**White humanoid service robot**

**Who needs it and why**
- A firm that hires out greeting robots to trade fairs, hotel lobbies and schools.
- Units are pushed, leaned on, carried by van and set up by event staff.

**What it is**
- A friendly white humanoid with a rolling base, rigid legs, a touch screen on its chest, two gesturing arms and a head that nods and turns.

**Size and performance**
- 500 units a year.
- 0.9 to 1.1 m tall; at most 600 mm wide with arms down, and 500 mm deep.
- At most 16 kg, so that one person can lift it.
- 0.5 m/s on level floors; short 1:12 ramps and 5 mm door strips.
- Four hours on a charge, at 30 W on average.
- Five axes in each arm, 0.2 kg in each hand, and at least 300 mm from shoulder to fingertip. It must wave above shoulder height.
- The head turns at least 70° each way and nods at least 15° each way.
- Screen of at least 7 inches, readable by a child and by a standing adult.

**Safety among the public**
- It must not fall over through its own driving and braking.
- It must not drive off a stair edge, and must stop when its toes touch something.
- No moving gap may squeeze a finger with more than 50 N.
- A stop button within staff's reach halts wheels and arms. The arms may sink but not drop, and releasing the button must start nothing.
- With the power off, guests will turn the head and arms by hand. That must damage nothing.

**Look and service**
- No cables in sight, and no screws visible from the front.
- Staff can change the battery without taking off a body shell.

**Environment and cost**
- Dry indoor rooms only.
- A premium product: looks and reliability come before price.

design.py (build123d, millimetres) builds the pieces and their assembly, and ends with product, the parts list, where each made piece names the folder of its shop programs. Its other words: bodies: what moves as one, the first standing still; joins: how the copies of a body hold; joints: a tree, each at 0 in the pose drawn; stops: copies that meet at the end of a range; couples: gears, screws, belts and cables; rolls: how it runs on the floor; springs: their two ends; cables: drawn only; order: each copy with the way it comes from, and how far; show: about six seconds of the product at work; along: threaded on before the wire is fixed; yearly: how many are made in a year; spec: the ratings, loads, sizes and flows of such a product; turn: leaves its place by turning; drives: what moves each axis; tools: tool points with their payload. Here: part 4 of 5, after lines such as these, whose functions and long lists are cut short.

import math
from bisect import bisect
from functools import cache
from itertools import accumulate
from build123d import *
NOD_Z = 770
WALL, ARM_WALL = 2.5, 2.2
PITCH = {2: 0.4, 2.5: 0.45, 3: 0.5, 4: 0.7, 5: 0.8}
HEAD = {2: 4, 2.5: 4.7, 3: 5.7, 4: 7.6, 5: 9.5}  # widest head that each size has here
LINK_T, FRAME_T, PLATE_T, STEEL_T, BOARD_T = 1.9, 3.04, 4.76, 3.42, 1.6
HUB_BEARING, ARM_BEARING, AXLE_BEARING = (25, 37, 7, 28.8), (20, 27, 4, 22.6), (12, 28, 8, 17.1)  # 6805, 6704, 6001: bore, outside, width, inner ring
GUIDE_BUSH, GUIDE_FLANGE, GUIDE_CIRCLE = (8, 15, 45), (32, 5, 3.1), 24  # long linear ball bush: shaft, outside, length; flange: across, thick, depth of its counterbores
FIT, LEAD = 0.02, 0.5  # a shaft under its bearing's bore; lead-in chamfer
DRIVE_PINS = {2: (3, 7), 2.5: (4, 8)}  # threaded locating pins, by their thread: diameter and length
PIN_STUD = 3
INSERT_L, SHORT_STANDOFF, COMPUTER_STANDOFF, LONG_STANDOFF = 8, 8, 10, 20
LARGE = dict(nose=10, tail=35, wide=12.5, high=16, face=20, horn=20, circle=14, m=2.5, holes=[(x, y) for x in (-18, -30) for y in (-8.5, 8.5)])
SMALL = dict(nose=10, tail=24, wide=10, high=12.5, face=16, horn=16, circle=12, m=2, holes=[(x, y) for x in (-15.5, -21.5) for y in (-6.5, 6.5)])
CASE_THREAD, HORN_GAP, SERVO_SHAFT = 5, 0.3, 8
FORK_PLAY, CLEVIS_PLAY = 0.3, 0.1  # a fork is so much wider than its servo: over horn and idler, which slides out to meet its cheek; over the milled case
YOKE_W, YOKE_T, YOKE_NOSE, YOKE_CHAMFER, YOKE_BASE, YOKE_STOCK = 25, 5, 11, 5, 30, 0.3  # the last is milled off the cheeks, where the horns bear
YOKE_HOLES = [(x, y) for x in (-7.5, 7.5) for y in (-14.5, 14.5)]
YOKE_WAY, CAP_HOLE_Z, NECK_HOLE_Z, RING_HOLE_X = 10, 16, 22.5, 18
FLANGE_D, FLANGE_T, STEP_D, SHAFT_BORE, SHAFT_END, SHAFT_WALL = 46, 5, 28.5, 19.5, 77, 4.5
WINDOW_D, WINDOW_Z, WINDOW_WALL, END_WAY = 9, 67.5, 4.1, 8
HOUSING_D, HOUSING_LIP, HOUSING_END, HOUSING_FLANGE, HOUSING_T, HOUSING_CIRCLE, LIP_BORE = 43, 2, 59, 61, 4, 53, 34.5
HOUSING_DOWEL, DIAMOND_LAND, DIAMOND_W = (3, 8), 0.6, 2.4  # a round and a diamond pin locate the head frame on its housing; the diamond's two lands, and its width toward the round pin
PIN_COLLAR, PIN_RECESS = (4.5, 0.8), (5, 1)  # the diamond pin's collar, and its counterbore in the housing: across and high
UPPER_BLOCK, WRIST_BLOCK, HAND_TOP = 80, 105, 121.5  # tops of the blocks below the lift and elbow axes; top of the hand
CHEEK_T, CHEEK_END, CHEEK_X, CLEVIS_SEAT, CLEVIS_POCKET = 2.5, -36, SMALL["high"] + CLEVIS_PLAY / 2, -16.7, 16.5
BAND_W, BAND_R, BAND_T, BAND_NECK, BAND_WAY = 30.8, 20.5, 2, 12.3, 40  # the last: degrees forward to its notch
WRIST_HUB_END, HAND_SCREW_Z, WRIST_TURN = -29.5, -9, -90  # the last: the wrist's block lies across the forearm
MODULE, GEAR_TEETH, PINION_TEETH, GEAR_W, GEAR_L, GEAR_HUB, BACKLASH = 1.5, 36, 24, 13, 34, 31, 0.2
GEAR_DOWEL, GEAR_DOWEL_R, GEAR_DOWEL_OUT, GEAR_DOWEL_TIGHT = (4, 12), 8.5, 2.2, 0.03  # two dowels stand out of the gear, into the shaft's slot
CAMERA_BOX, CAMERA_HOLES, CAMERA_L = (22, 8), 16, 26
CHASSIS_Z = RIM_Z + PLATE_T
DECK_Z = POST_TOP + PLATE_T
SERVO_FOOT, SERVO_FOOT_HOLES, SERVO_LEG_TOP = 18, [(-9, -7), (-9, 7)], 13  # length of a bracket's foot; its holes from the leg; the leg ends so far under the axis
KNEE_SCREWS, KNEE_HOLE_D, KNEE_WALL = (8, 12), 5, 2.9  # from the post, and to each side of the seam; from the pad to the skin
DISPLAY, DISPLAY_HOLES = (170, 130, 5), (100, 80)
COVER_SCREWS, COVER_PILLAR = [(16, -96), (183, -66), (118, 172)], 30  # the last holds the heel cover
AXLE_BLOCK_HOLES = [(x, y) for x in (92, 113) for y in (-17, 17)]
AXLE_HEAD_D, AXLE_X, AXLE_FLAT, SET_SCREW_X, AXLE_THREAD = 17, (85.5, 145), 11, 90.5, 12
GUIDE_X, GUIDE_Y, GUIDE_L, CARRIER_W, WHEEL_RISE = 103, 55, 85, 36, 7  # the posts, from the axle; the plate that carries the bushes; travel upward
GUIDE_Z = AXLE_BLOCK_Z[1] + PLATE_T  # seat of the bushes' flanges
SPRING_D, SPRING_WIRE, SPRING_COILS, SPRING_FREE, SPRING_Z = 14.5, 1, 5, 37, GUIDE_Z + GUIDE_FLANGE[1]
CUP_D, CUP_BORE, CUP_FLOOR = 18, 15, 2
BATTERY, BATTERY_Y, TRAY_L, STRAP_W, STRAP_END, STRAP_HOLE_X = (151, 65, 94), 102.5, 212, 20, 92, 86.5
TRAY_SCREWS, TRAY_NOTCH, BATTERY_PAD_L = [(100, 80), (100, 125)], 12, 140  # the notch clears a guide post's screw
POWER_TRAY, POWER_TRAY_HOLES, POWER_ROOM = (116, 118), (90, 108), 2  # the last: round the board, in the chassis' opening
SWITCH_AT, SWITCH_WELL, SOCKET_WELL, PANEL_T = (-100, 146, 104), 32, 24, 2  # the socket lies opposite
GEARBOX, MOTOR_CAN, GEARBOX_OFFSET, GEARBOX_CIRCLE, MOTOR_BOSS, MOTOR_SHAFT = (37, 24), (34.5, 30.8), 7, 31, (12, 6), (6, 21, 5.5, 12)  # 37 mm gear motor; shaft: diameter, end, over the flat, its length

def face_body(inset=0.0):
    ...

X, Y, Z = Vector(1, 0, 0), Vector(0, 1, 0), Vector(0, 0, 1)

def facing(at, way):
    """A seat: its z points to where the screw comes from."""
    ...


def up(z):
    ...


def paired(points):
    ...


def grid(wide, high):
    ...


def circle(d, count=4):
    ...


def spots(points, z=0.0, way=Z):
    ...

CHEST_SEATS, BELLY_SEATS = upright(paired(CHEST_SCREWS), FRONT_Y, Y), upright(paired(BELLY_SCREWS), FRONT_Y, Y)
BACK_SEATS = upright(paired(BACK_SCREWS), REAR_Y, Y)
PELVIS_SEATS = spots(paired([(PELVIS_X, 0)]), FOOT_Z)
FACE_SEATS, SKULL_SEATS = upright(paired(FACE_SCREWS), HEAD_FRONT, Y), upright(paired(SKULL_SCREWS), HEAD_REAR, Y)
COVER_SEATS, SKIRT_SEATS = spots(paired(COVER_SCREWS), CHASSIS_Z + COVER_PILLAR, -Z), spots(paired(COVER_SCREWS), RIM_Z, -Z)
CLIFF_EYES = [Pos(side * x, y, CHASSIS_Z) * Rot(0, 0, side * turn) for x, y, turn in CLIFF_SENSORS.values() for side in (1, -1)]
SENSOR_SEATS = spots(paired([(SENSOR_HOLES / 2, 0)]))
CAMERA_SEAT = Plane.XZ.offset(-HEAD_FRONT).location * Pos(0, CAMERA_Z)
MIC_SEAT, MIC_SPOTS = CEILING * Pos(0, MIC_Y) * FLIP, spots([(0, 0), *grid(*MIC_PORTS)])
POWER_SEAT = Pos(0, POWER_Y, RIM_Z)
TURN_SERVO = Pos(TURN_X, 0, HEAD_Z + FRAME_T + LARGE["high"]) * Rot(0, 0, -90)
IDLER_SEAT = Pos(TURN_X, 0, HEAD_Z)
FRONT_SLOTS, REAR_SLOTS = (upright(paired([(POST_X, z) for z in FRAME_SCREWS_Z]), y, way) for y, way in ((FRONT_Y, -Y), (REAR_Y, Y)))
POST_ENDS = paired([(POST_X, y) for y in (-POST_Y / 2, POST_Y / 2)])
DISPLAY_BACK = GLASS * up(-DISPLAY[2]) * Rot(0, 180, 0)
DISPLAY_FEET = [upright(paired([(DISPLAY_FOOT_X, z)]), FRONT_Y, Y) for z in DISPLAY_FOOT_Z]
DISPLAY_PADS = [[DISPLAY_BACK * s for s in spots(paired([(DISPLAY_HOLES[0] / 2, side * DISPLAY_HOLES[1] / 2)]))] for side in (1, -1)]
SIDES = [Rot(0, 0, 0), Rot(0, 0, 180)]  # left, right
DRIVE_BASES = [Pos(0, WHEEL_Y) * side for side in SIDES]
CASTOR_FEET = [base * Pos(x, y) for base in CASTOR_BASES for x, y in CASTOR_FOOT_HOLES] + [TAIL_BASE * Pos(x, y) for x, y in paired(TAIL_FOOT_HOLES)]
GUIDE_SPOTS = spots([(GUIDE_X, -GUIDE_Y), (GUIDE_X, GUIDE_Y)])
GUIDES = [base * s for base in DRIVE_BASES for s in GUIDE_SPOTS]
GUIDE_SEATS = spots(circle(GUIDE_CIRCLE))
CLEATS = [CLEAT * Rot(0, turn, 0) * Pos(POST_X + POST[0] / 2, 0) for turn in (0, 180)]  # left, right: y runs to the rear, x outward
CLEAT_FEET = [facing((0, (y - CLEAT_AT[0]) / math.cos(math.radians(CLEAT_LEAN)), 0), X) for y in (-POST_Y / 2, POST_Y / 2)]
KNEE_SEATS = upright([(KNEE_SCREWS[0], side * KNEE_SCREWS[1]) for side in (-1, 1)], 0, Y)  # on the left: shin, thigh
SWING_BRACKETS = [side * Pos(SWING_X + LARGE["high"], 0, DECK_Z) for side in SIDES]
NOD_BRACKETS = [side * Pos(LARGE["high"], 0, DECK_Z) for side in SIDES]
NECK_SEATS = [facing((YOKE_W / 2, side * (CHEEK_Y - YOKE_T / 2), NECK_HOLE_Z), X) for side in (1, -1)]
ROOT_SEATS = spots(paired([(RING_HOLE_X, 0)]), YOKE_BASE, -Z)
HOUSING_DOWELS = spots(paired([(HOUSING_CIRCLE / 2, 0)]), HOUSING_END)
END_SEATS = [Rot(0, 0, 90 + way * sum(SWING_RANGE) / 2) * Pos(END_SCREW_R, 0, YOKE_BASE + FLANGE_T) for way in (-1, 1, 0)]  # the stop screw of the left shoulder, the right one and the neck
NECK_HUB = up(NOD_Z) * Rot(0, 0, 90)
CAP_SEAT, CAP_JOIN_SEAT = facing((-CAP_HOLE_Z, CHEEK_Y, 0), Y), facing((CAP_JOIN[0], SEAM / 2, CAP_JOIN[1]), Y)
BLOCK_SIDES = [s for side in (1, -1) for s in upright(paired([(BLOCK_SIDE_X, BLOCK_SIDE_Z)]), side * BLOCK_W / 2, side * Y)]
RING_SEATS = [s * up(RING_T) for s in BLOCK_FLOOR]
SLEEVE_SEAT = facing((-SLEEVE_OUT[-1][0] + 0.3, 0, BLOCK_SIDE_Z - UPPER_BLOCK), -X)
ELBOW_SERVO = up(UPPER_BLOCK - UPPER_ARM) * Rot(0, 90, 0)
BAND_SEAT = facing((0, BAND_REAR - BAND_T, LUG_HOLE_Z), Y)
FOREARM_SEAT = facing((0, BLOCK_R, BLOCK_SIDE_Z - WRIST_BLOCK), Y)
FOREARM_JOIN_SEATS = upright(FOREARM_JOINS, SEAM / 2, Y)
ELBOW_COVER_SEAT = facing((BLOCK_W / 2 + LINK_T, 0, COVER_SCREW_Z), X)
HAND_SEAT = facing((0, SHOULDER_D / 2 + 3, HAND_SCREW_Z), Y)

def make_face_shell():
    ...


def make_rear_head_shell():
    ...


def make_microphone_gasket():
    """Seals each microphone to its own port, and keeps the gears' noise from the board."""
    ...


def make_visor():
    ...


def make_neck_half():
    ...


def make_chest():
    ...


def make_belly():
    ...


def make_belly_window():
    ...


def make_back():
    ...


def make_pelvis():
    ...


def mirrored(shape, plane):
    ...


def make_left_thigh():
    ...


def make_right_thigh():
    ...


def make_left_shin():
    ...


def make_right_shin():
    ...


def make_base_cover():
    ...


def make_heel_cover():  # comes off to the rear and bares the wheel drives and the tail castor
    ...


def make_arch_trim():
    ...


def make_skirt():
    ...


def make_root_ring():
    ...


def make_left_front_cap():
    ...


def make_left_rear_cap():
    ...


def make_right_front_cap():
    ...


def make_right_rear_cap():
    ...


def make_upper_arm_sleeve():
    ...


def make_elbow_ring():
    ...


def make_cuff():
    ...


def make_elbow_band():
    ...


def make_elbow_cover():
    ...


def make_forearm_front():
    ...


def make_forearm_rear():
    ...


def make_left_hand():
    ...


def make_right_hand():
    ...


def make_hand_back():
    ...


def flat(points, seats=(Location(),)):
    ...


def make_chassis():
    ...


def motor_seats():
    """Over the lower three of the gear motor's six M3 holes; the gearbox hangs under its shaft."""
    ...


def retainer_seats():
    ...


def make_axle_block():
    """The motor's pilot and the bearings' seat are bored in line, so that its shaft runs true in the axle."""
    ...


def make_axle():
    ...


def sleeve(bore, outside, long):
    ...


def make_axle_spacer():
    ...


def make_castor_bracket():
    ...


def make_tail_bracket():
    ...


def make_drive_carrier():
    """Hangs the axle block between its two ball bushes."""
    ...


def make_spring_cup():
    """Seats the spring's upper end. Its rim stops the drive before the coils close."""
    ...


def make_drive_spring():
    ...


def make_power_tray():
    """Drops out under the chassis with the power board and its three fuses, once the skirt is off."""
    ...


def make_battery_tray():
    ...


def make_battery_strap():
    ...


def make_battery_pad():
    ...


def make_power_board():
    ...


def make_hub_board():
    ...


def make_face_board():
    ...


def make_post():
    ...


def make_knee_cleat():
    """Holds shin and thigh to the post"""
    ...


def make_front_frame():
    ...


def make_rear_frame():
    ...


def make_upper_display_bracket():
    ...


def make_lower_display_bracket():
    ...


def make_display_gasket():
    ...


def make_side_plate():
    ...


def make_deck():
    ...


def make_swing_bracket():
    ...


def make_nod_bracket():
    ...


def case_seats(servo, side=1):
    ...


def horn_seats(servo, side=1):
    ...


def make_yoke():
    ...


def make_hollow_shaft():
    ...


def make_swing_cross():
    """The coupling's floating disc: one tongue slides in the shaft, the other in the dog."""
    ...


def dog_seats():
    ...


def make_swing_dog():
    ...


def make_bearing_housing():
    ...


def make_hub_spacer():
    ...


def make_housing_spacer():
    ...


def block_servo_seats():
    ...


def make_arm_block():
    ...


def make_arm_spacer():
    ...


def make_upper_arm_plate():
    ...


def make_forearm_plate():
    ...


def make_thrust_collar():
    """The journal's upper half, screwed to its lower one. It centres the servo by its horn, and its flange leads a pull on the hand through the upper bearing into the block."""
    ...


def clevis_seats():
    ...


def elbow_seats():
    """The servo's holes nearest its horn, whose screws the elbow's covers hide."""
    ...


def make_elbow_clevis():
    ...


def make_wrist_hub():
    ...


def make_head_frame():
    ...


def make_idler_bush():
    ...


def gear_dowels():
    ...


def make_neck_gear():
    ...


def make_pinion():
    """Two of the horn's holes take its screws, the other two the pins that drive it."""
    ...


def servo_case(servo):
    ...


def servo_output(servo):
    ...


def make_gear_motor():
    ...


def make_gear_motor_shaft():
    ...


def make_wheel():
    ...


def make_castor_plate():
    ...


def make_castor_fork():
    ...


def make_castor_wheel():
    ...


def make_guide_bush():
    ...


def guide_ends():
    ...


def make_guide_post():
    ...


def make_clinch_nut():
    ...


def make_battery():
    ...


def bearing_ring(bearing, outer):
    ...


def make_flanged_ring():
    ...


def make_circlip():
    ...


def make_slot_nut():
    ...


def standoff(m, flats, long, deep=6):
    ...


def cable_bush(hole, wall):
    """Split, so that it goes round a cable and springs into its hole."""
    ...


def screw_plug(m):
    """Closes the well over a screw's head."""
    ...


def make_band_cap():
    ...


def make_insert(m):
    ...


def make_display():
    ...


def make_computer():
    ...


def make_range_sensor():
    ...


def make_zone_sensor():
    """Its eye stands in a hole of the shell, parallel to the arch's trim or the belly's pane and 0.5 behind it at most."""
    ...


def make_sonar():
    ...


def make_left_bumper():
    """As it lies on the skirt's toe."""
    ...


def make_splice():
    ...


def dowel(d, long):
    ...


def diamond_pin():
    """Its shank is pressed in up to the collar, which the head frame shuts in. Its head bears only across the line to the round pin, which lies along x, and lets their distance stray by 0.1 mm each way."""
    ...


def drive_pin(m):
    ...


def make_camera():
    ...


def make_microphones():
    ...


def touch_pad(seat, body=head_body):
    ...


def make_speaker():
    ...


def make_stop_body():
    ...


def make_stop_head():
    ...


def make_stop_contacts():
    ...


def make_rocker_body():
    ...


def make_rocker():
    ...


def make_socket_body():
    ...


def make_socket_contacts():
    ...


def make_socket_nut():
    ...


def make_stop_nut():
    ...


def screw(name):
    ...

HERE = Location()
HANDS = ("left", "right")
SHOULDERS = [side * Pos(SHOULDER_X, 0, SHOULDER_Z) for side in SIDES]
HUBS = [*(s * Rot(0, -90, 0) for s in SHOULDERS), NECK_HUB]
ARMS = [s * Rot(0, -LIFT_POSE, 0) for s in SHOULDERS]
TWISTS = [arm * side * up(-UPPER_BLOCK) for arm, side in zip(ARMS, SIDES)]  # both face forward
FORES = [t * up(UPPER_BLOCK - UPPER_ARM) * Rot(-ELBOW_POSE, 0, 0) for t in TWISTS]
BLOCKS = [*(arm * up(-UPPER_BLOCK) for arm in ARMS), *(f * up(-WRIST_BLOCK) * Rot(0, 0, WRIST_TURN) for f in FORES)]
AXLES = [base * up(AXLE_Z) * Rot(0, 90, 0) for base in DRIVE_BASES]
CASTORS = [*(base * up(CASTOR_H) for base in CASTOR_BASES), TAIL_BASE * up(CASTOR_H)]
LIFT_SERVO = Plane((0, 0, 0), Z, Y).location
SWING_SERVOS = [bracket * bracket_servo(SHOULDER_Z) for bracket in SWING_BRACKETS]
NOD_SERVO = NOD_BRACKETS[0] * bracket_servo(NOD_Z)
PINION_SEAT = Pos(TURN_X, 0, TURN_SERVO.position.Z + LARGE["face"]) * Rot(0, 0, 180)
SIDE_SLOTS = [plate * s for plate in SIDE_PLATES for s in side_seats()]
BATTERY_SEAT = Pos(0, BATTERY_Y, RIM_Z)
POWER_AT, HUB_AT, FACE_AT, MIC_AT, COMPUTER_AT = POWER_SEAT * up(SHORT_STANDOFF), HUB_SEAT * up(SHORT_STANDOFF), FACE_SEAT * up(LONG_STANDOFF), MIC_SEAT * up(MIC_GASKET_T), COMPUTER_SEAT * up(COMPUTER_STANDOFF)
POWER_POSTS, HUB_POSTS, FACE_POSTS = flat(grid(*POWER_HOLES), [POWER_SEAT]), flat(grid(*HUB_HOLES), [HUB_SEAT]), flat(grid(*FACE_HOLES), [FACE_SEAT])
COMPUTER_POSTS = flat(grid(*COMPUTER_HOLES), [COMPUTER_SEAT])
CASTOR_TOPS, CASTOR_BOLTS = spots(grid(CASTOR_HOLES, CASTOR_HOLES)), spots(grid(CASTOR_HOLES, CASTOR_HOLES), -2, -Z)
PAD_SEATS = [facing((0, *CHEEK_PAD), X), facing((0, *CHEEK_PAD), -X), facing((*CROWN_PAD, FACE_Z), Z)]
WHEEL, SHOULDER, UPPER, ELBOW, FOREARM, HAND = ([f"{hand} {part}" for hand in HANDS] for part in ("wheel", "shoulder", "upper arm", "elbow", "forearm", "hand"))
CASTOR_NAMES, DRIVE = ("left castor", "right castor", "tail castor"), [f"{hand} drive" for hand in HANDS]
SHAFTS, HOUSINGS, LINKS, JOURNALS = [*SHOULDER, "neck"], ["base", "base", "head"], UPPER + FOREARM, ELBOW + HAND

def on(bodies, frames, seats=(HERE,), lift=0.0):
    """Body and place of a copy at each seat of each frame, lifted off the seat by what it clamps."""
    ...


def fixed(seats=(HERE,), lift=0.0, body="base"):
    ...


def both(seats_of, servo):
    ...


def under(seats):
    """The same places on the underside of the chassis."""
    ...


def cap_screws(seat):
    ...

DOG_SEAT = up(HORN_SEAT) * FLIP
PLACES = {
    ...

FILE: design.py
    "Neck half": on("neck", HUBS[2:], SIDES), "Neck gear": fixed([up(NOD_Z + SHAFT_END)], body="neck"), "Head frame": fixed(body="head"),
    "Turn servo": fixed([TURN_SERVO], body="head"), "Turn servo output": fixed([TURN_SERVO], body="pinion"), "Pinion": fixed([PINION_SEAT], body="pinion"),
    "Pinion pin": on("pinion", [PINION_SEAT], spots(circle(LARGE["circle"]))[1::2]), "Idler bush": fixed([IDLER_SEAT], body="head"),
    "Gear dowel": on("neck", [up(NOD_Z + SHAFT_END)], gear_dowels(), GEAR_DOWEL_OUT - GEAR_DOWEL[1]), "Housing dowel": on(HOUSINGS, HUBS, HOUSING_DOWELS[:1], -HOUSING_T),
    "Diamond pin": on("head", [NECK_HUB], HOUSING_DOWELS[1:], -HOUSING_T),
    "Face board": fixed([FACE_AT], body="head"), "Microphone array": fixed([MIC_AT], body="head"), "Microphone gasket": fixed([MIC_SEAT], body="head"), "Head standoff": fixed(FACE_POSTS, body="head"), "Camera": fixed([CAMERA_SEAT], body="head"),
    **{name: fixed(body="head") for name in ("Face shell", "Visor", "Rear head shell", "Left touch pad", "Right touch pad", "Crown touch pad")},
}
SCREWS = {
    "Post screw": ("ISO4762 M5x16", fixed(under(flat(POST_ENDS)))),
    "Motor screw": ("ISO4762 M3x6", on(DRIVE, DRIVE_BASES, motor_seats())),  # the gearbox takes 3 mm of thread at most
    "Retainer screw": ("ISO7380 M4x8", on(DRIVE, DRIVE_BASES, retainer_seats(), 0.8)),
    "Set screw": ("ISO4026 M4x5", on(WHEEL, AXLES, [facing((MOTOR_SHAFT[0] / 2 - MOTOR_SHAFT[2], 0, SET_SCREW_X), -X)], 5)),
    "Wheel screw": ("ISO7380 M5x12", on(WHEEL, AXLES, lift=AXLE_X[1] + 3)),
    "Axle block screw": ("ISO7380 M4x12", on(DRIVE, DRIVE_BASES, spots(AXLE_BLOCK_HOLES, GUIDE_Z))),
    "Castor screw": ("ISO7380 M5x8", on("base", CASTORS, CASTOR_BOLTS)),
    "Guide post screw": ("ISO7380 M5x12", fixed(under(GUIDES))),
    "Guide bush screw": ("ISO4762 M3x6", on(DRIVE, DRIVE_BASES, [guide * s for guide in GUIDE_SPOTS for s in GUIDE_SEATS], SPRING_Z - GUIDE_FLANGE[2])),
    "Spring cup screw": ("ISO7380 M5x10", fixed(GUIDES, CHASSIS_Z + GUIDE_L + CUP_FLOOR)),
    "Castor bracket screw": ("ISO7380 M4x8", fixed(CASTOR_FEET, CHASSIS_Z + STEEL_T)),
    "Strap screw": ("ISO7380 M3x5", on("base", [BATTERY_SEAT], spots(paired([(STRAP_HOLE_X, 0)])), LINK_T)),
    "Tray screw": ("ISO7380 M4x8", fixed(under(flat(paired(TRAY_SCREWS))), FRAME_T)),
    "Power tray screw": ("ISO7380 M4x8", on("base", [POWER_SEAT], spots(grid(*POWER_TRAY_HOLES), 0, -Z), FRAME_T)),
    "Power board screw": ("ISO7380 M3x6", fixed(POWER_POSTS, SHORT_STANDOFF + BOARD_T)),
    "Sensor screw": ("ISO7045 M2x6", on("base", CLIFF_EYES, SENSOR_SEATS, BOARD_T)),
    "Cleat screw": ("ISO7380 M4x16", on("base", CLEATS, CLEAT_FEET, LINK_T)),
    "Knee screw": ("ISO7380 M4x8", on("base", CLEATS, KNEE_SEATS, KNEE_WALL)),
    "Cover screw": ("ISO7380 M5x16", fixed(SKIRT_SEATS, WALL)),
    "Frame screw": ("ISO7380 M4x8", fixed(FRONT_SLOTS + REAR_SLOTS)),
    "Side plate screw": ("ISO7380 M4x10", fixed(SIDE_SLOTS)),
    "Shell screw": ("ISO7380 M4x10", fixed(PELVIS_SEATS + CHEST_SEATS + BELLY_SEATS, FRAME_T)),
    "Back screw": ("ISO7380 M3x6", fixed(BACK_SEATS, WALL)),
    "Computer screw": ("ISO7380 M2.5x6", fixed(COMPUTER_POSTS, COMPUTER_STANDOFF + BOARD_T)),
    "Hub board screw": ("ISO7380 M3x6", fixed(HUB_POSTS, SHORT_STANDOFF + BOARD_T)),
    "Display screw": ("ISO7380 M3x6", fixed(DISPLAY_PADS[0] + DISPLAY_PADS[1], FRAME_T)),
    "Display bracket screw": ("ISO7380 M3x6", fixed(DISPLAY_FEET[0] + DISPLAY_FEET[1], FRAME_T)),
    "Deck screw": ("ISO4762 M5x16", fixed(spots(POST_ENDS, DECK_Z))),
    "Bracket foot screw": ("ISO7380 M3x8", on("base", SWING_BRACKETS + NOD_BRACKETS, spots(SERVO_FOOT_HOLES, 0, -Z), PLATE_T)),
    "Swing servo screw": ("ISO4762 M2.5x6", on("base", SWING_SERVOS, case_seats(LARGE), FRAME_T)),
    "Nod servo screw": ("ISO4762 M2.5x6", on("base", [NOD_SERVO], both(case_seats, LARGE), FRAME_T)),
    "Housing screw": ("ISO4762 M3x8", on(HOUSINGS, HUBS, spots(circle(HOUSING_CIRCLE), HOUSING_END, -Z), HOUSING_T)),
    "Stop screw": ("ISO4762 M3x4", on(SHAFTS, [hub * seat for hub, seat in zip(HUBS, END_SEATS)])),
    "Swing horn screw": ("ISO10642 M2.5x8", on(SHOULDER, [hub * DOG_SEAT for hub in HUBS[:2]], dog_seats())),
    "Yoke screw": ("ISO7380 M3x10", on(SHAFTS, HUBS, spots(YOKE_HOLES, YOKE_BASE, -Z), YOKE_T)),
    "Root ring screw": ("ISO7380 M3x6", on(SHOULDER, HUBS[:2], ROOT_SEATS, WALL)),
    "Cheek screw": ("ISO7380 M2.5x8", on(SHAFTS, [*(s * LIFT_SERVO for s in SHOULDERS), NOD_SERVO], both(horn_seats, LARGE), YOKE_T)),
    "Cap screw": ("ISO7380 M2.5x6", cap_screws(CAP_SEAT)),
    "Cap joining screw": ("TAPPING 2.9x9.5", cap_screws(CAP_JOIN_SEAT)),
    "Lift servo screw": ("ISO7380 M2.5x6", on(UPPER, [arm * LIFT_SERVO for arm in ARMS], both(case_seats, LARGE), LINK_T + FORK_PLAY / 2)),
    "Plate screw": ("ISO7380 M2.5x6", on(LINKS, BLOCKS, BLOCK_SIDES, LINK_T)),
    "Block servo screw": ("ISO4762 M2x12", on(LINKS, BLOCKS, block_servo_seats())),
    "Ring screw": ("ISO10642 M2.5x6", on(LINKS, BLOCKS, RING_SEATS, -0.05)),
    "Sleeve screw": ("ISO10642 M3x8", on(UPPER, ARMS, [SLEEVE_SEAT])),
    "Clevis screw": ("ISO4762 M2x12", on(ELBOW, TWISTS, clevis_seats())),
    "Elbow servo screw": ("ISO7045 M2x6", on(ELBOW, [t * ELBOW_SERVO for t in TWISTS], elbow_seats(), CHEEK_T + CLEVIS_PLAY / 2)),
    "Band screw": ("ISO7380 M2.5x6", on(ELBOW, TWISTS, [BAND_SEAT], BAND_T)),
    "Elbow horn screw": ("ISO4762 M2x5", on(FOREARM, [f * Rot(0, 90, 0) for f in FORES], both(horn_seats, SMALL), LINK_T + FORK_PLAY / 2)),
    "Elbow cover screw": ("ISO7045 M2x4", on(FOREARM, FORES, [side * ELBOW_COVER_SEAT for side in SIDES], BAND_T)),
    "Forearm screw": ("ISO7380 M3x8", on(FOREARM, FORES, [FOREARM_SEAT], ARM_WALL)),
    "Forearm joining screw": ("TAPPING 2.9x9.5", on(FOREARM, FORES, FOREARM_JOIN_SEATS, ARM_WALL)),
    "Wrist hub screw": ("ISO4762 M2x25", on(HAND, BLOCKS[2:], spots(circle(SMALL["circle"]), WRIST_HUB_END, -Z))),
    "Hand screw": ("ISO7380 M3x10", on(HAND, [f * up(-HAND_TOP) for f in FORES], [HAND_SEAT])),
    "Neck screw": ("ISO7380 M2.5x6", on("neck", [HUBS[2] * side for side in SIDES], NECK_SEATS, ARM_WALL)),
    "Gear screw": ("ISO4762 M2.5x10", on("neck", HUBS[2:], spots(circle(LARGE["circle"]), SHAFT_END, -Z), SHAFT_WALL)),
    "Turn servo screw": ("ISO4762 M2.5x6", on("head", [TURN_SERVO], case_seats(LARGE, -1), FRAME_T)),

    "Pinion screw": ("ISO4762 M2.5x16", on("pinion", [PINION_SEAT], spots(circle(LARGE["circle"]))[::2], GEAR_W)),
    "Head board screw": ("ISO7380 M3x6", fixed(FACE_POSTS, LONG_STANDOFF + BOARD_T, "head")),
    "Camera screw": ("ISO7045 M2x6", on("head", [CAMERA_SEAT], spots(paired([(CAMERA_HOLES / 2, 0)]), 0, -Z), FRAME_T)),
    "Face screw": ("TAPPING 2.9x9.5", fixed(FACE_SEATS, FRAME_T, "head")),
    "Head shell screw": ("ISO7380 M3x6", fixed(SKULL_SEATS, WALL, "head")),
}
PLACES |= {name: places for name, (_, places) in SCREWS.items()}
# Plugs and caps sit over the screws that a raised or twisted arm would show
COVERED = {"Arm plug": ["Cap joining screw", "Forearm screw", "Forearm joining screw"], "Shoulder plug": ["Cap screw"], "Elbow plug": ["Elbow cover screw"], "Hand plug": ["Hand screw"], "Band cap": ["Band screw"]}
PLACES |= {cover: [place for name in names for place in PLACES[name]] for cover, names in COVERED.items()}


def placed(name, piece=None):
    piece = screw(SCREWS[name][0]) if piece is None else piece
    return [place * piece for _, place in PLACES[name]]


if __name__ == "__main__":
    assembly = Compound(children=[
        *placed("Chassis", make_chassis()),  # Chassis
        *placed("Post", make_post()),  # Post
        *placed("Gear motor", make_gear_motor()),  # Gear motor
        *placed("Gear motor shaft", make_gear_motor_shaft()),  # Gear motor shaft
        *placed("Axle block", make_axle_block()),  # Axle block
        *placed("Axle bearing outer ring", bearing_ring(AXLE_BEARING, True)),  # Axle bearing outer ring
        *placed("Axle bearing inner ring", bearing_ring(AXLE_BEARING, False)),  # Axle bearing inner ring
        *placed("Axle spacer", make_axle_spacer()),  # Axle spacer
        *placed("Axle", make_axle()),  # Axle
        *placed("Wheel", make_wheel()),  # Wheel
        *placed("Retainer washer", sleeve(4.3, 9, 0.8)),  # Retainer washer
        *placed("Wheel washer", sleeve(5.3, 15, 2)),  # Wheel washer
        *placed("Castor bracket", make_castor_bracket()),  # Castor bracket
        *placed("Tail bracket", make_tail_bracket()),  # Tail bracket
        *placed("Castor plate", make_castor_plate()),  # Castor plate
        *placed("Castor fork", make_castor_fork()),  # Castor fork
        *placed("Castor wheel", make_castor_wheel()),  # Castor wheel
        *placed("Clinch nut", make_clinch_nut()),  # Clinch nut
        *placed("Guide post", make_guide_post()),  # Guide post
        *placed("Guide bush", make_guide_bush()),  # Guide bush
        *placed("Drive carrier", make_drive_carrier()),  # Drive carrier
        *placed("Drive spring", make_drive_spring()),  # Drive spring
        *placed("Spring cup", make_spring_cup()),  # Spring cup
        *placed("Battery tray", make_battery_tray()),  # Battery tray
        *placed("Battery", make_battery()),  # Battery
        *placed("Battery strap", make_battery_strap()),  # Battery strap
        *placed("Battery pad", make_battery_pad()),  # Battery pad
        *placed("Power tray", make_power_tray()),  # Power tray
        *placed("Power board", make_power_board()),  # Power board
        *placed("Power standoff", standoff(3, 5.5, SHORT_STANDOFF)),  # Power standoff
        *placed("Step sensor", make_range_sensor()),  # Step sensor
        *placed("Arch sensor", make_zone_sensor()),  # Arch sensor
        *placed("Base cover", make_base_cover()),  # Base cover
        *placed("Heel cover", make_heel_cover()),  # Heel cover
        *placed("Cover insert", make_insert(5)),  # Cover insert
        *placed("Cover pillar", standoff(5, 8, COVER_PILLAR, 10)),  # Cover pillar
        *placed("Arch trim", make_arch_trim()),  # Arch trim
        *placed("Skirt", make_skirt()),  # Skirt
        *placed("Left bumper", make_left_bumper()),  # Left bumper
        *placed("Right bumper", mirrored(make_left_bumper(), Plane.YZ)),  # Right bumper
        *placed("Sonar", make_sonar()),  # Sonar
        *placed("Main switch body", make_rocker_body()),  # Main switch body
        *placed("Main switch rocker", make_rocker()),  # Main switch rocker
        *placed("Charging socket", make_socket_body()),  # Charging socket
        *placed("Socket contacts", make_socket_contacts()),  # Socket contacts
        *placed("Socket nut", make_socket_nut()),  # Socket nut
        *placed("Knee cleat", make_knee_cleat()),  # Knee cleat
        *placed("Left shin", make_left_shin()),  # Left shin
        *placed("Right shin", make_right_shin()),  # Right shin
        *placed("Left thigh", make_left_thigh()),  # Left thigh
        *placed("Right thigh", make_right_thigh()),  # Right thigh
        *placed("Pelvis", make_pelvis()),  # Pelvis
        *placed("Shell insert", make_insert(4)),  # Shell insert
        *placed("Slot nut", make_slot_nut()),  # Slot nut
        *placed("Front frame", make_front_frame()),  # Front frame
        *placed("Rear frame", make_rear_frame()),  # Rear frame
        *placed("Side plate", make_side_plate()),  # Side plate
        *placed("Deck", make_deck()),  # Deck
        *placed("Computer", make_computer()),  # Computer
        *placed("Computer standoff", standoff(2.5, 5, COMPUTER_STANDOFF, 5)),  # Computer standoff
        *placed("Hub board", make_hub_board()),  # Hub board
        *placed("Hub standoff", standoff(3, 5.5, SHORT_STANDOFF)),  # Hub standoff
        *placed("Display", make_display()),  # Display
        *placed("Display gasket", make_display_gasket()),  # Display gasket
        *placed("Upper display bracket", make_upper_display_bracket()),  # Upper display bracket
        *placed("Lower display bracket", make_lower_display_bracket()),  # Lower display bracket
        *placed("Chest", make_chest()),  # Chest
        *placed("Belly", make_belly()),  # Belly
        *placed("Belly window", make_belly_window()),  # Belly window
        *placed("Belly sensor", make_zone_sensor()),  # Belly sensor
        *placed("Back", make_back()),  # Back
        *placed("Speaker", make_speaker()),  # Speaker
        *placed("Stop button body", make_stop_body()),  # Stop button body
        *placed("Stop button head", make_stop_head()),  # Stop button head
        *placed("Stop button nut", make_stop_nut()),  # Stop button nut
        *placed("Stop button contacts", make_stop_contacts()),  # Stop button contacts
        *placed("Swing bracket", make_swing_bracket()),  # Swing bracket
        *placed("Swing servo", servo_case(LARGE)),  # Swing servo
        *placed("Swing servo output", servo_output(LARGE)),  # Swing servo output
        *placed("Swing dog", make_swing_dog()),  # Swing dog
        *placed("Swing cross", make_swing_cross()),  # Swing cross
        *placed("Nod bracket", make_nod_bracket()),  # Nod bracket
        *placed("Nod servo", servo_case(LARGE)),  # Nod servo
        *placed("Nod servo output", servo_output(LARGE)),  # Nod servo output
        *placed("Bearing housing", make_bearing_housing()),  # Bearing housing
        *placed("Hub bearing outer ring", bearing_ring(HUB_BEARING, True)),  # Hub bearing outer ring
        *placed("Hub bearing inner ring", bearing_ring(HUB_BEARING, False)),  # Hub bearing inner ring
        *placed("Hub spacer", make_hub_spacer()),  # Hub spacer
        *placed("Housing spacer", make_housing_spacer()),  # Housing spacer
        *placed("Hollow shaft", make_hollow_shaft()),  # Hollow shaft
        *placed("Circlip", make_circlip()),  # Circlip
        *placed("Yoke", make_yoke()),  # Yoke
        *placed("Yoke bush", cable_bush(YOKE_WAY, YOKE_T)),  # Yoke bush
        *placed("Shaft bush", cable_bush(WINDOW_D, WINDOW_WALL)),  # Shaft bush
        *placed("Root ring", make_root_ring()),  # Root ring
        *placed("Left front cap", make_left_front_cap()),  # Left front cap
        *placed("Left rear cap", make_left_rear_cap()),  # Left rear cap
        *placed("Right front cap", make_right_front_cap()),  # Right front cap
        *placed("Right rear cap", make_right_rear_cap()),  # Right rear cap
        *placed("Lift servo", servo_case(LARGE)),  # Lift servo
        *placed("Lift servo output", servo_output(LARGE)),  # Lift servo output
        *placed("Upper arm plate", make_upper_arm_plate()),  # Upper arm plate
        *placed("Upper arm sleeve", make_upper_arm_sleeve()),  # Upper arm sleeve
        *placed("Arm block", make_arm_block()),  # Arm block
        *placed("Arm bearing outer ring", make_flanged_ring()),  # Arm bearing outer ring
        *placed("Arm bearing inner ring", bearing_ring(ARM_BEARING, False)),  # Arm bearing inner ring
        *placed("Arm spacer", make_arm_spacer()),  # Arm spacer
        *placed("Block servo", servo_case(SMALL)),  # Block servo
        *placed("Block servo output", servo_output(SMALL)),  # Block servo output
        *placed("Thrust collar", make_thrust_collar()),  # Thrust collar
        *placed("Horn pin", drive_pin(2)),  # Horn pin
        *placed("Elbow ring", make_elbow_ring()),  # Elbow ring
        *placed("Elbow clevis", make_elbow_clevis()),  # Elbow clevis
        *placed("Elbow servo", servo_case(SMALL)),  # Elbow servo
        *placed("Elbow servo output", servo_output(SMALL)),  # Elbow servo output
        *placed("Elbow splice", make_splice()),  # Elbow splice
        *placed("Elbow band", make_elbow_band()),  # Elbow band
        *placed("Forearm plate", make_forearm_plate()),  # Forearm plate
        *placed("Elbow cover", make_elbow_cover()),  # Elbow cover
        *placed("Forearm front", make_forearm_front()),  # Forearm front
        *placed("Forearm rear", make_forearm_rear()),  # Forearm rear
        *placed("Cuff", make_cuff()),  # Cuff
        *placed("Wrist hub", make_wrist_hub()),  # Wrist hub
        *placed("Left hand", make_left_hand()),  # Left hand
        *placed("Right hand", make_right_hand()),  # Right hand
        *placed("Hand back", make_hand_back()),  # Hand back
        *placed("Arm plug", screw_plug(3)),  # Arm plug
        *placed("Shoulder plug", screw_plug(2.5)),  # Shoulder plug
        *placed("Elbow plug", screw_plug(2)),  # Elbow plug
        *placed("Hand plug", screw_plug(3)),  # Hand plug
        *placed("Band cap", make_band_cap()),  # Band cap
        *placed("Neck half", make_neck_half()),  # Neck half
        *placed("Neck gear", make_neck_gear()),  # Neck gear
        *placed("Head frame", make_head_frame()),  # Head frame
        *placed("Turn servo", servo_case(LARGE)),  # Turn servo
        *placed("Turn servo output", servo_output(LARGE)),  # Turn servo output
        *placed("Pinion", make_pinion()),  # Pinion
        *placed("Pinion pin", drive_pin(2.5)),  # Pinion pin
        *placed("Idler bush", make_idler_bush()),  # Idler bush
        *placed("Gear dowel", dowel(*GEAR_DOWEL)),  # Gear dowel
        *placed("Housing dowel", dowel(*HOUSING_DOWEL)),  # Housing dowel
        *placed("Diamond pin", diamond_pin()),  # Diamond pin
        *placed("Face board", make_face_board()),  # Face board
        *placed("Microphone array", make_microphones()),  # Microphone array
        *placed("Microphone gasket", make_microphone_gasket()),  # Microphone gasket
        *placed("Head standoff", standoff(3, 5.5, LONG_STANDOFF)),  # Head standoff
        *placed("Camera", make_camera()),  # Camera
        *placed("Face shell", make_face_shell()),  # Face shell
        *placed("Visor", make_visor()),  # Visor
        *placed("Rear head shell", make_rear_head_shell()),  # Rear head shell
        *placed("Left touch pad", touch_pad(PAD_SEATS[0])),  # Left touch pad
        *placed("Right touch pad", touch_pad(PAD_SEATS[1])),  # Right touch pad
        *placed("Crown touch pad", touch_pad(PAD_SEATS[2], face_body)),  # Crown touch pad
        *placed("Post screw"),  # Post screw
        *placed("Motor screw"),  # Motor screw
        *placed("Retainer screw"),  # Retainer screw
        *placed("Set screw"),  # Set screw
        *placed("Wheel screw"),  # Wheel screw
        *placed("Axle block screw"),  # Axle block screw
        *placed("Castor screw"),  # Castor screw
        *placed("Guide post screw"),  # Guide post screw
        *placed("Guide bush screw"),  # Guide bush screw
        *placed("Spring cup screw"),  # Spring cup screw
        *placed("Castor bracket screw"),  # Castor bracket screw
        *placed("Strap screw"),  # Strap screw
        *placed("Tray screw"),  # Tray screw
        *placed("Power tray screw"),  # Power tray screw
        *placed("Power board screw"),  # Power board screw
        *placed("Sensor screw"),  # Sensor screw
        *placed("Cleat screw"),  # Cleat screw
        *placed("Knee screw"),  # Knee screw
        *placed("Cover screw"),  # Cover screw
        *placed("Frame screw"),  # Frame screw
        *placed("Side plate screw"),  # Side plate screw
        *placed("Shell screw"),  # Shell screw
        *placed("Back screw"),  # Back screw
        *placed("Computer screw"),  # Computer screw
        *placed("Hub board screw"),  # Hub board screw
        *placed("Display screw"),  # Display screw
        *placed("Display bracket screw"),  # Display bracket screw
        *placed("Deck screw"),  # Deck screw
        *placed("Bracket foot screw"),  # Bracket foot screw
        *placed("Swing servo screw"),  # Swing servo screw
        *placed("Nod servo screw"),  # Nod servo screw
        *placed("Housing screw"),  # Housing screw
        *placed("Stop screw"),  # Stop screw
        *placed("Swing horn screw"),  # Swing horn screw
        *placed("Yoke screw"),  # Yoke screw
        *placed("Root ring screw"),  # Root ring screw
        *placed("Cheek screw"),  # Cheek screw
        *placed("Cap screw"),  # Cap screw
        *placed("Cap joining screw"),  # Cap joining screw
        *placed("Lift servo screw"),  # Lift servo screw
        *placed("Plate screw"),  # Plate screw
        *placed("Block servo screw"),  # Block servo screw
        *placed("Ring screw"),  # Ring screw
        *placed("Sleeve screw"),  # Sleeve screw
        *placed("Clevis screw"),  # Clevis screw
        *placed("Elbow servo screw"),  # Elbow servo screw
        *placed("Band screw"),  # Band screw
        *placed("Elbow horn screw"),  # Elbow horn screw
        *placed("Elbow cover screw"),  # Elbow cover screw
        *placed("Forearm screw"),  # Forearm screw
        *placed("Forearm joining screw"),  # Forearm joining screw
        *placed("Wrist hub screw"),  # Wrist hub screw
        *placed("Hand screw"),  # Hand screw
        *placed("Neck screw"),  # Neck screw
        *placed("Gear screw"),  # Gear screw
        *placed("Turn servo screw"),  # Turn servo screw
        *placed("Pinion screw"),  # Pinion screw
        *placed("Head board screw"),  # Head board screw
        *placed("Camera screw"),  # Camera screw
        *placed("Face screw"),  # Face screw
        *placed("Head shell screw"),  # Head shell screw
    ])


# ================================================================ Product
def copies(name, k=0, of=1, count=1):
    """The names of a piece's copies, or of count of their equal shares from the k-th on."""
    share = len(PLACES[name]) // of
    return [f"{name}-{n + 1}" for n in range(k * share, (k + count) * share)]


def place_of(copy):
    name, _, n = copy.rpartition("-")
    return PLACES[name][int(n) - 1][1]


def way_of(frame, way=Z):
    return [round(v, 5) for v in (frame * Pos(way)).position - frame.position]


def at(frame, *point):
    return [round(v, 3) for v in (frame * Pos(*point or (0, 0, 0))).position]


def put(names, way=None, travel=80):
    return {"put": list(names)} if way is None else {"put": list(names), "from": list(way), "travel": travel}


def led(names, *moves):
    """The way in has several straight moves, given from the place outward."""
    return {"put": list(names), "path": [list(move) for move in moves]}


def driven(names, travel=60):
    """Screws, nuts and washers go in along their own axes, one step for each direction."""
    ways = {}
    for name in names:
        ways.setdefault(tuple(way_of(place_of(name))), []).append(name)
    return [put(group, way, travel) for way, group in ways.items()]


def aside(name, steps, way, travel):
    return [{"group": name, "steps": steps}, put([f"@{name}"], way, travel)]


def bearing(kind, k, of, way):
    return put(copies(f"{kind} bearing outer ring", k, of) + copies(f"{kind} bearing inner ring", k, of), way)


def servo(kind, k=0, of=1):
    return copies(f"{kind} servo", k, of) + copies(f"{kind} servo output", k, of)


def drive_steps(k):
    mine, out, inward = lambda name: copies(name, k, 2), way_of(AXLES[k]), way_of(AXLES[k], -Z)
    axle = [put(mine("Axle")), bearing("Axle", 2 * k, 4, out), put(mine("Axle spacer"), out), bearing("Axle", 2 * k + 1, 4, out)]
    steps = [put(mine("Axle block")), *aside(f"{HANDS[k]} axle", axle, out, 80), *driven(mine("Retainer washer")), *driven(mine("Retainer screw")),
             put(mine("Gear motor") + mine("Gear motor shaft"), inward), *driven(mine("Motor screw")), put(mine("Wheel"), out), *driven(mine("Wheel washer")), *driven(mine("Wheel screw")), *driven(mine("Set screw")),
             *driven(mine("Drive carrier")), *driven(mine("Axle block screw"))]
    return aside(DRIVE[k], steps, Z, 700)


def castor_steps(k, bracket):
    castor = [c for part in ("plate", "fork", "wheel") for c in copies(f"Castor {part}", k, 3)]
    return aside(CASTOR_NAMES[k], [put([bracket]), *driven(copies("Clinch nut", k, 3)), put(castor, -Z), *driven(copies("Castor screw", k, 3))], Z, 150)


def hub_steps(k):
    mine, out = lambda name: copies(name, k, 3), way_of(HUBS[k])
    steps = [put(mine("Bearing housing")), bearing("Hub", 2 * k, 6, out), put(mine("Hub spacer") + mine("Housing spacer"), out), bearing("Hub", 2 * k + 1, 6, out),
             *aside(f"shaft {k + 1}", [put(mine("Hollow shaft")), *driven(mine("Stop screw"))], way_of(HUBS[k], -Z), 80), put(mine("Circlip"), out)]
    more = driven(mine("Housing dowel") + (copies("Shaft bush", k, 2) if k < 2 else copies("Diamond pin")), 20)
    return [*aside(f"hub {k + 1}", steps + more, way_of(HUBS[k], -Z), 120), *driven(mine("Housing screw"))]


def yoke_steps(k):
    return [*aside(f"yoke {k + 1}", [put(copies("Yoke", k, 3)), *driven(copies("Yoke bush", k, 3))], way_of(HUBS[k], -Z), 80), *driven(copies("Yoke screw", k, 3))]


def block_steps(k):
    mine, above, beneath = lambda name: copies(name, k, 4), way_of(BLOCKS[k]), way_of(BLOCKS[k], -Z)
    return [put(mine("Arm block")), bearing("Arm", 2 * k + 1, 8, above), put(mine("Thrust collar"), above),
            *aside(f"block servo {k + 1}", [put(servo("Block", k, 4)), *driven(mine("Horn pin"))], above, 80), *driven(mine("Block servo screw")), put(mine("Arm spacer"), beneath), bearing("Arm", 2 * k, 8, beneath)]


def forearm_steps(k):
    mine, way, hand = lambda name: copies(name, k, 2), lambda v: way_of(FORES[k], v), HANDS[k].title()
    return [*block_steps(2 + k), *(put([c], way(v)) for c, v in zip(mine("Forearm plate"), (X, -X))), *driven(copies("Plate screw", 2 + k, 4)), put(mine("Forearm rear"), way(Y)), *driven(mine("Forearm screw")),
            put(mine("Forearm front"), way(-Y)), *driven(mine("Forearm joining screw")), *driven(copies("Arm plug", 2 + k, 8) + copies("Arm plug", 2 + k, 4)), put(mine("Cuff"), way(-Z)), *driven(copies("Ring screw", 2 + k, 4)), put(mine("Wrist hub"), way(-Z)), *driven(mine("Wrist hub screw")),
            put([f"{hand} hand-1"], way(-Z)), *driven(mine("Hand screw")), *driven(mine("Hand plug")), *driven(mine("Hand back"))]


def arm_steps(k):
    mine, way, hand = lambda name: copies(name, k, 2), lambda v: way_of(TWISTS[k], v), HANDS[k].title()
    steps = [*block_steps(k), *driven(mine("Upper arm plate")), *driven(copies("Plate screw", k, 4)), put(servo("Lift", k, 2), way(Z)), *driven(mine("Lift servo screw")),
             put(mine("Upper arm sleeve"), way(Z), 120), *driven(mine("Sleeve screw")), put(mine("Elbow ring"), way(-Z)), *driven(copies("Ring screw", k, 4)),
             put(mine("Elbow clevis"), way(-Z)), *driven(mine("Clevis screw")), put(servo("Elbow", k, 2), way(-Z)), *driven(mine("Elbow servo screw")), put(mine("Elbow splice"), way(Y), 20), put(mine("Elbow band"), way(-Z)), *driven(mine("Band screw")), *driven(mine("Band cap")),
             *aside(FOREARM[k], forearm_steps(k), way_of(FORES[k], -Z), 80), *driven(mine("Elbow horn screw")),
             *(put([c], way_of(place_of(c), X)) for c in mine("Elbow cover")), *driven(mine("Elbow cover screw")), *driven(mine("Elbow plug"))]
    return [put(mine("Swing cross"), way_of(HUBS[k], -Z)), *hub_steps(k), *yoke_steps(k), put(mine("Root ring"), way_of(HUBS[k], -Z)), *driven(mine("Root ring screw")),
            *aside(f"{HANDS[k]} arm", steps, way(-Z), 80), *driven(copies("Cheek screw", k, 3)),
            put([f"{hand} rear cap-1"], Y), *driven(mine("Cap screw")), put([f"{hand} front cap-1"], -Y), *driven(mine("Cap joining screw")), *driven(mine("Shoulder plug") + copies("Arm plug", k, 8))]


def board_steps(posts, bare, screws):
    return [*driven(posts, 30), *driven(bare, 30), *driven(screws, 30)]


ORDER = [
    put(["Chassis-1"]), put(copies("Post"), Z), *driven(copies("Post screw")), *driven(copies("Guide post"), 80), *driven(copies("Guide post screw")), *drive_steps(0), *drive_steps(1),
    *driven(copies("Guide bush"), 100), *driven(copies("Guide bush screw")), *driven(copies("Drive spring")), *driven(copies("Spring cup")), *driven(copies("Spring cup screw")),
    *castor_steps(0, "Castor bracket-1"), *castor_steps(1, "Castor bracket-2"), *castor_steps(2, "Tail bracket-1"), *driven(copies("Castor bracket screw")),
    *driven(copies("Step sensor")), *driven(copies("Sensor screw")),
    *aside("cover", [put(["Base cover-1"]), *driven(copies("Cover insert", 0, 3, 2)), *driven(copies("Cover pillar", 0, 3, 2)), *driven(["Arch trim-1"]), *driven(["Arch sensor-1"], 20)], Z, 700),
    *(put([c], way_of(place_of(c), X)) for c in copies("Knee cleat")), *driven(copies("Cleat screw")),
    put(["Left shin-1", "Right shin-1"], Z, 550), put(["Left thigh-1", "Right thigh-1"], Z, 420), *driven(copies("Knee screw")), *aside("pelvis", [put(["Pelvis-1"]), *driven(copies("Shell insert", 0, 4))], Z, 320),
    put(copies("Slot nut", 0, 8, 1) + copies("Slot nut", 2, 8, 1) + copies("Slot nut", 4, 8, 1) + copies("Slot nut", 6, 8, 1), Z, 160),
    put(copies("Slot nut", 1, 8, 1) + copies("Slot nut", 3, 8, 1) + copies("Slot nut", 5, 8, 1) + copies("Slot nut", 7, 8, 1), Z, 160),
    put(["Front frame-1"], Z, 300), *driven(copies("Shell screw", 0, 4), 300),
    {"group": "deck", "steps": [put(["Deck-1"]), put(copies("Nod bracket"), Z), *driven(copies("Bracket foot screw", 1, 2)), put(servo("Nod"), Z), *driven(copies("Nod servo screw")),
                                *(step for k in (0, 1) for step in aside(f"{HANDS[k]} swing servo", [put(copies("Swing bracket", k, 2)), put(servo("Swing", k, 2), Z), *driven(copies("Swing servo screw", k, 2))], Y, 60)),
                                *driven(copies("Bracket foot screw", 0, 2)), *driven(copies("Swing dog")), *driven(copies("Swing horn screw"))]},
    led(["@deck"], Y * 4, Z * 120), *driven(copies("Deck screw"), 100), *driven(copies("Frame screw", 0, 2)), *board_steps(copies("Computer standoff"), ["Computer-1"], copies("Computer screw")),
    *aside("display", [put(["Display-1"]), *driven(["Display gasket-1"]), put(["Upper display bracket-1", "Lower display bracket-1"], way_of(DISPLAY_BACK)), *driven(copies("Display screw"))], -Y, 100), *driven(copies("Display bracket screw")),
    *(put([c], way_of(place_of(c), -Z)) for c in copies("Side plate")), *driven(copies("Side plate screw")), *arm_steps(0), *arm_steps(1),
    *aside("head", [put(["Head frame-1"]), put(["Idler bush-1"], -Z), *hub_steps(2), *aside("gear", [put(["Neck gear-1"]), *driven(copies("Gear dowel"))], Z, 80), *driven(copies("Gear screw"), 100),
                    *yoke_steps(2), put(servo("Turn"), Z), *driven(copies("Turn servo screw")), *driven(copies("Pinion pin")),
                    put(["Pinion-1"], Z), *driven(copies("Pinion screw")), *driven(["Camera-1"]), *driven(copies("Camera screw")),
                    *board_steps(copies("Head standoff"), ["Face board-1"], copies("Head board screw"))], Z, 100),
    *driven(copies("Cheek screw", 2, 3)), *(put([c], way_of(place_of(c), X)) for c in copies("Neck half")), *driven(copies("Neck screw")),
    put(["Rear frame-1"], Y, 100), *driven(copies("Frame screw", 1, 2)), *board_steps(copies("Hub standoff"), ["Hub board-1"], copies("Hub board screw")),
    *aside("belly", [put(["Belly-1"]), *driven(copies("Shell insert", 3, 4)), put(["Belly window-1"], -Y), put(["Belly sensor-1"], Y)], -Y, 150),
    *aside("chest", [put(["Chest-1"]), *driven(copies("Shell insert", 1, 4, 2))], -Y, 180), *driven(copies("Shell screw", 1, 4, 3)),
    *aside("back", [put(["Back-1"]), put(copies("Speaker"), -Y), put(["Stop button body-1", "Stop button head-1"], Y), put(["Stop button nut-1"], -Y), put(["Stop button contacts-1"], -Y)], Y, 150), *driven(copies("Back screw"), 100),
    *aside("face", [put(["Face shell-1"]), put(["Visor-1"], -Y), put(["Crown touch pad-1"], -Z, 40)], -Y, 150), *driven(copies("Face screw")),
    *aside("skull", [put(["Rear head shell-1"]), put(["Left touch pad-1"], -X, 40), put(["Right touch pad-1"], X, 40), *driven(["Microphone gasket-1"], 30), *driven(["Microphone array-1"], 30)], Y, 150), *driven(copies("Head shell screw"), 80),
    *aside("heel", [put(["Heel cover-1"]), *driven(copies("Cover insert", 2, 3)), *driven(copies("Cover pillar", 2, 3)), put(["Main switch body-1", "Main switch rocker-1"], Z),
                    put(["Charging socket-1", "Socket contacts-1"], Z), put(["Socket nut-1"], -Z, 100), *driven(copies("Sonar"), 30)], Y, 250),
    *aside("power", [put(["Power tray-1"]), *board_steps(copies("Power standoff"), ["Power board-1"], copies("Power board screw"))], -Z, 80), *driven(copies("Power tray screw")),
    *aside("skirt", [put(["Skirt-1"]), put(["Left bumper-1"], (X - Y).normalized()), put(["Right bumper-1"], (-X - Y).normalized())], -Z, 80), *driven(copies("Cover screw")),
    *aside("battery", [put(["Battery tray-1"]), put(["Battery-1"], Z), *aside("strap", [put(["Battery strap-1"]), put(["Battery pad-1"], -Z, 120)], Z, 120), *driven(copies("Strap screw"))], -Z, 150), *driven(copies("Tray screw")),
]

WHITE, DARK, METAL = "white paint", "#2a2b33 paint", "aluminium"
MADE = {
    ("ABS", WHITE): ["Face shell", "Rear head shell", "Neck half", "Chest", "Belly", "Back", "Left thigh", "Right thigh", "Left shin", "Right shin", "Base cover", "Heel cover", "Root ring",
                     "Left front cap", "Left rear cap", "Right front cap", "Right rear cap", "Upper arm sleeve", "Forearm front", "Forearm rear", "Hand back"],
    ("ABS", DARK): ["Pelvis", "Elbow ring", "Elbow band", "Elbow cover", "Cuff"],
    ("ABS", "black plastic"): ["Skirt"], ("PC", "black plastic"): ["Visor"], ("resin", DARK): ["Left hand", "Right hand"],
    ("acrylic", "#23242b plastic"): ["Arch trim"], ("acrylic", "#55524e plastic"): ["Belly window"], ("foam", "black"): ["Display gasket", "Battery pad", "Microphone gasket"],
    ("aluminium 5052-H32", METAL): ["Chassis", "Drive carrier", "Battery tray", "Battery strap", "Power tray", "Front frame", "Rear frame", "Side plate", "Deck", "Upper display bracket", "Lower display bracket",
                                    "Swing bracket", "Nod bracket", "Upper arm plate", "Head frame"],
    ("aluminium 6063-T6", METAL): ["Post"],
    ("aluminium 6061-T6", METAL): ["Axle block", "Axle spacer", "Yoke", "Bearing housing", "Hub spacer", "Housing spacer", "Arm block", "Arm spacer", "Thrust collar", "Wrist hub", "Swing dog", "Spring cup"],
    ("aluminium 6061-T6", "black aluminium"): ["Elbow clevis"], ("aluminium 5052-H32", "black aluminium"): ["Forearm plate"],
    ("mild steel S235", "zinc steel"): ["Knee cleat", "Castor bracket", "Tail bracket"], ("free-cutting steel 11SMnPb30", "zinc steel"): ["Axle", "Hollow shaft"],
    ("acetal (POM)", "white plastic"): ["Neck gear", "Pinion", "Idler bush", "Swing cross"], ("spring steel", "steel"): ["Drive spring"], ("FR4", "green"): ["Power board", "Hub board", "Face board"],
}


def threads(seats, m, depth, male=False, pitch=None):
    return [{"male": male, "d": m, "pitch": pitch or PITCH[m], "from": at(s), "to": at(s, 0, 0, -depth)} for s in seats]


def unit(name, material, finish, grams, *holes):
    return {"bought": name, "material": material, "finish": finish, "grams": grams} | ({"threads": [t for group in holes for t in group]} if holes else {})


def servo_pieces(kind, sizes, name, grams):
    return {f"{kind} servo": unit(name, "aluminium", "black plastic", grams[0], threads(both(case_seats, sizes), sizes["m"], CASE_THREAD)),
            f"{kind} servo output": unit(name, "steel", "steel", grams[1], threads(both(horn_seats, sizes), sizes["m"], sizes["face"] - sizes["high"] - HORN_GAP))}


def standoff_piece(m, flats, long, grams, deep=6):
    return unit(f"male-female hexagon standoff M{m} x {long} + 6, {flats} across flats, brass", "brass", "brass", grams, threads([up(-1.5 * PITCH[m])], m, 6 - 1.5 * PITCH[m], True), threads([up(long)], m, deep))


# Servos, display and the small modules are specifications to buy to, not any maker's listed types
LARGE_SERVO = "bus servo 45 x 25 x 40, 12 V 2.5 A, steel gears 345:1, 1.6 N m rated, 4.5 N m peak, 12 bit magnetic encoder, sliding idler, current sensing, settable torque limit, stall cut-out"
SMALL_SERVO = "bus servo 34 x 20 x 32, 12 V 1 A, steel gears 400:1, 0.8 N m rated, 2.4 N m peak, 12 bit magnetic encoder, sliding idler, current sensing, settable torque limit, stall cut-out"
GEAR_MOTOR, CASTOR = "gear motor 37 mm, 12 V, 100 rpm, 0.35 N m, encoder", "swivel castor, top plate 60 x 60, 50 x 20 rubber, 40 kg"
STOP, ROCKER, SOCKET = "emergency stop button 16 mm, 30 mm head, twist release, 2 NC", "round rocker switch, hole 23, on-off, 16 A 250 V", "DC barrel socket, panel 5.5 x 2.5, M12, 24 V 5 A"
BOUGHT = {
    **{name: piece for kind in ("Swing", "Nod", "Lift", "Turn") for name, piece in servo_pieces(kind, LARGE, LARGE_SERVO, (62, 13)).items()},
    **{name: piece for kind in ("Block", "Elbow") for name, piece in servo_pieces(kind, SMALL, SMALL_SERVO, (33, 7)).items()},
    "Gear motor": unit(GEAR_MOTOR, "steel", "zinc steel", 170, threads([Pos(0, -GEARBOX_OFFSET) * Rot(0, 0, 30 + 60 * k) * Pos(GEARBOX_CIRCLE / 2, 0) for k in range(6)], 3, 3)),
    "Gear motor shaft": unit(GEAR_MOTOR, "steel", "steel", 7), "Wheel": unit("drive wheel 125 x 24, polyurethane on nylon, D bore 12", "pa6", "dark grey plastic", 165),
    "Castor plate": unit(CASTOR, "zinc steel", "zinc steel", 86), "Castor fork": unit(CASTOR, "zinc steel", "zinc steel", 93), "Castor wheel": unit(CASTOR, "rubber", "grey", 33),
    "Guide bush": unit("linear ball bush 8 x 15 x 45, long, flanged, 431 N", "bearing steel", "ground steel", 51),
    "Guide post": unit(f"linear shaft 8 h6 x {GUIDE_L}, hardened and ground, tapped M5 at both ends", "steel", "ground steel", 25, threads(guide_ends(), 5, 10)),
    **{f"{kind} bearing {ring} ring": {"bought": f"BEARING {number}"} for kind, number in (("Axle", 6001), ("Hub", 6805)) for ring in ("outer", "inner")},
    **{f"Arm bearing {ring} ring": unit("flanged ball bearing F6704 ZZ, 20 x 27 x 4, flange 28.5 x 0.8", "steel", "steel", 3.2) for ring in ("outer", "inner")},
    "Circlip": unit("shaft circlip DIN 471 25 x 1.2, groove 23.9 x 1.3", "spring steel", "blackened steel", 1.9) | {"flexible": True},
    "Retainer washer": {"bought": "ISO7089 M4"}, "Clinch nut": {"bought": "CLINCH M5"},
    "Wheel washer": unit("heavy washer DIN 7349 M5, 15 x 2, zinc steel", "mild steel", "zinc steel", 2.4),
    "Cover insert": {"bought": "INSERT M5x8"}, "Shell insert": {"bought": "INSERT M4x8"},
    "Slot nut": unit("T-slot nut for profile, slot 5, M4, drop-in with ball, steel", "mild steel", "zinc steel", 2.4, threads([up(0.8)], 4, 4.5)),
    "Power standoff": standoff_piece(3, 5.5, SHORT_STANDOFF, 1.8), "Hub standoff": standoff_piece(3, 5.5, SHORT_STANDOFF, 1.8), "Head standoff": standoff_piece(3, 5.5, LONG_STANDOFF, 4.4), "Computer standoff": standoff_piece(2.5, 5, COMPUTER_STANDOFF, 1.8, 5),
    "Cover pillar": standoff_piece(5, 8, COVER_PILLAR, 12.5, 10),
    **{f"{where} bush": unit(f"split nylon snap bush for a {hole} mm hole", "pa6", "black plastic", 0.2) for where, hole in (("Yoke", YOKE_WAY), ("Shaft", WINDOW_D))},
    "Battery": unit("LiFePO4 battery 12.8 V 12 Ah, 151 x 65 x 94, with protection board and thermistor, 25 A", "abs", "black plastic", 1400),
    "Main switch body": unit(ROCKER, "pa6", "black plastic", 6), "Main switch rocker": unit(ROCKER, "pc", "black plastic", 2.5),
    "Charging socket": unit(SOCKET, "pa6", "black plastic", 2, threads([HERE], 12, 14, True, 1)), "Socket nut": unit(SOCKET, "brass", "nickel", 2.1, threads([up(-PANEL_T)], 12, 4.3, pitch=1)),
    "Socket contacts": unit(SOCKET, "brass", "nickel", 0.55),
    "Stop button body": unit(STOP, "pa6", "black plastic", 5, threads([up(-0.5)], 16, 9, True, 1)), "Stop button head": unit(STOP, "pa6", "red plastic", 6),
    "Stop button nut": unit(STOP, "pa6", "grey plastic", 1.5, threads([up(-PANEL_T)], 16, 4, pitch=1)), "Stop button contacts": unit(STOP, "pa6", "grey plastic", 5),
    "Display": unit("touch display 8 inch 1024 x 768 with driver, 5 V 3 W", "glass", "black", 230, threads(spots(grid(*DISPLAY_HOLES), -DISPLAY[2], -Z), 3, 3.5)),
    "Computer": unit("single-board computer 85 x 56, quad-core 1.8 GHz, 4 GB, wireless, 5 V 7 W, with heat sink", "FR4", "green", 65),
    "Camera": unit("USB camera module 22 x 22 with M12 lens, 5 V 0.5 W", "abs", "black plastic", 9, threads(spots(paired([(CAMERA_HOLES / 2, 0)]), 0, -Z), 2, CASE_THREAD)),
    "Microphone array": unit("USB array of five microphones 36 x 22, 5 V 0.5 W", "FR4", "green", 5),
    "Speaker": unit("flat mylar loudspeaker 40 mm, 8 ohm, 2 W", "steel", "black", 11),
    "Step sensor": unit("time-of-flight range sensor module 36 x 12, switching output, 5 V 0.1 W", "FR4", "green", 2),
    **{f"{where} sensor": unit("self-adhesive time-of-flight range sensor module 18 x 16, 8 x 8 zones over 60 degrees, I2C, 5 V 0.3 W", "FR4", "green", 1.5) for where in ("Arch", "Belly")},
    "Sonar": unit("ultrasonic range sensor for a 16 mm hole, 20 to 2000 mm over 60 degrees, I2C in and out, 5 V 0.1 W", "abs", "white plastic", 5),
    **{f"{hand.title()} bumper": unit("self-adhesive contact strip 7 x 2 x 200, closes at 5 N, 8k2 end resistor, 5 V", "rubber", "black rubber", 4) for hand in HANDS},
    "Elbow splice": unit("moulded junction of a servo Y lead, three cores, 12 V 5 A", "pvc", "black plastic", 1),
    **{name: unit(f"soft tapered silicone plug for a {HEAD[m] + 1:g} mm well, {colour}", "rubber", f"{colour} plastic", grams)
       for name, m, colour, grams in (("Arm plug", 3, "white", 0.2), ("Shoulder plug", 2.5, "white", 0.1), ("Elbow plug", 2, "black", 0.1), ("Hand plug", 3, "black", 0.2))},
    "Band cap": unit("self-adhesive screw cap 7.6 x 2.4 for an M2.5 button head, black", "abs", "black plastic", 0.1),
    **{name: unit(f"threaded locating pin {DRIVE_PINS[m][0]} h7 x {DRIVE_PINS[m][1]}, stud M{m} x {PIN_STUD}, hexagon socket, hardened", "steel", "ground steel", grams, threads([HERE], m, PIN_STUD, True))
       for name, m, grams in (("Horn pin", 2, 0.4), ("Pinion pin", 2.5, 0.8))},
    **{f"{where} dowel": {"bought": f"ISO2338 {d}x{long}"} for where, (d, long) in (("Gear", GEAR_DOWEL), ("Housing", HOUSING_DOWEL))},
    "Diamond pin": unit(f"shouldered diamond locating pin {HOUSING_DOWEL[0]} x {HOUSING_DOWEL[1]}, press-fit shank m6, collar {PIN_COLLAR[0]}, head {HOUSING_DOWEL[0] - FIT}, hardened", "steel", "ground steel", 0.4),
    **{f"{where} touch pad": unit("self-adhesive capacitive touch pad 28 mm, 5 V", "PET", "copper", 0.5) for where in ("Left", "Right", "Crown")},
    **{name: {"bought": standard} for name, (standard, _) in SCREWS.items()},  # machine screws are ordered with a nylon locking patch, which these names leave out
}


def hinge(name, parent, child, frame, axis, span=None):
    return {"name": name, "type": "hinge", "on": parent, "moves": child, "at": at(frame), "axis": way_of(frame, axis)} | ({"range": list(span)} if span else {})


def drive(joint, pair, rating, speed):
    return {"joint": joint, "by": pair, "rated": rating[0], "peak": rating[1], "speed": speed}


LARGE_TORQUE, SMALL_TORQUE, TURN_RATIO = (1.6, 4.5), (0.8, 2.4), GEAR_TEETH / PINION_TEETH

# Chin, nape and the crook of each elbow close on a finger at the ends of their ranges, 55 and 29 mm from the axis. So these servos keep a torque limit in their own memory:
# it allows 15 N at chin and nape and 26 N at an elbow, and they back off as soon as they meet it.
NOD_LIMIT, ELBOW_LIMIT = 0.8, 0.75
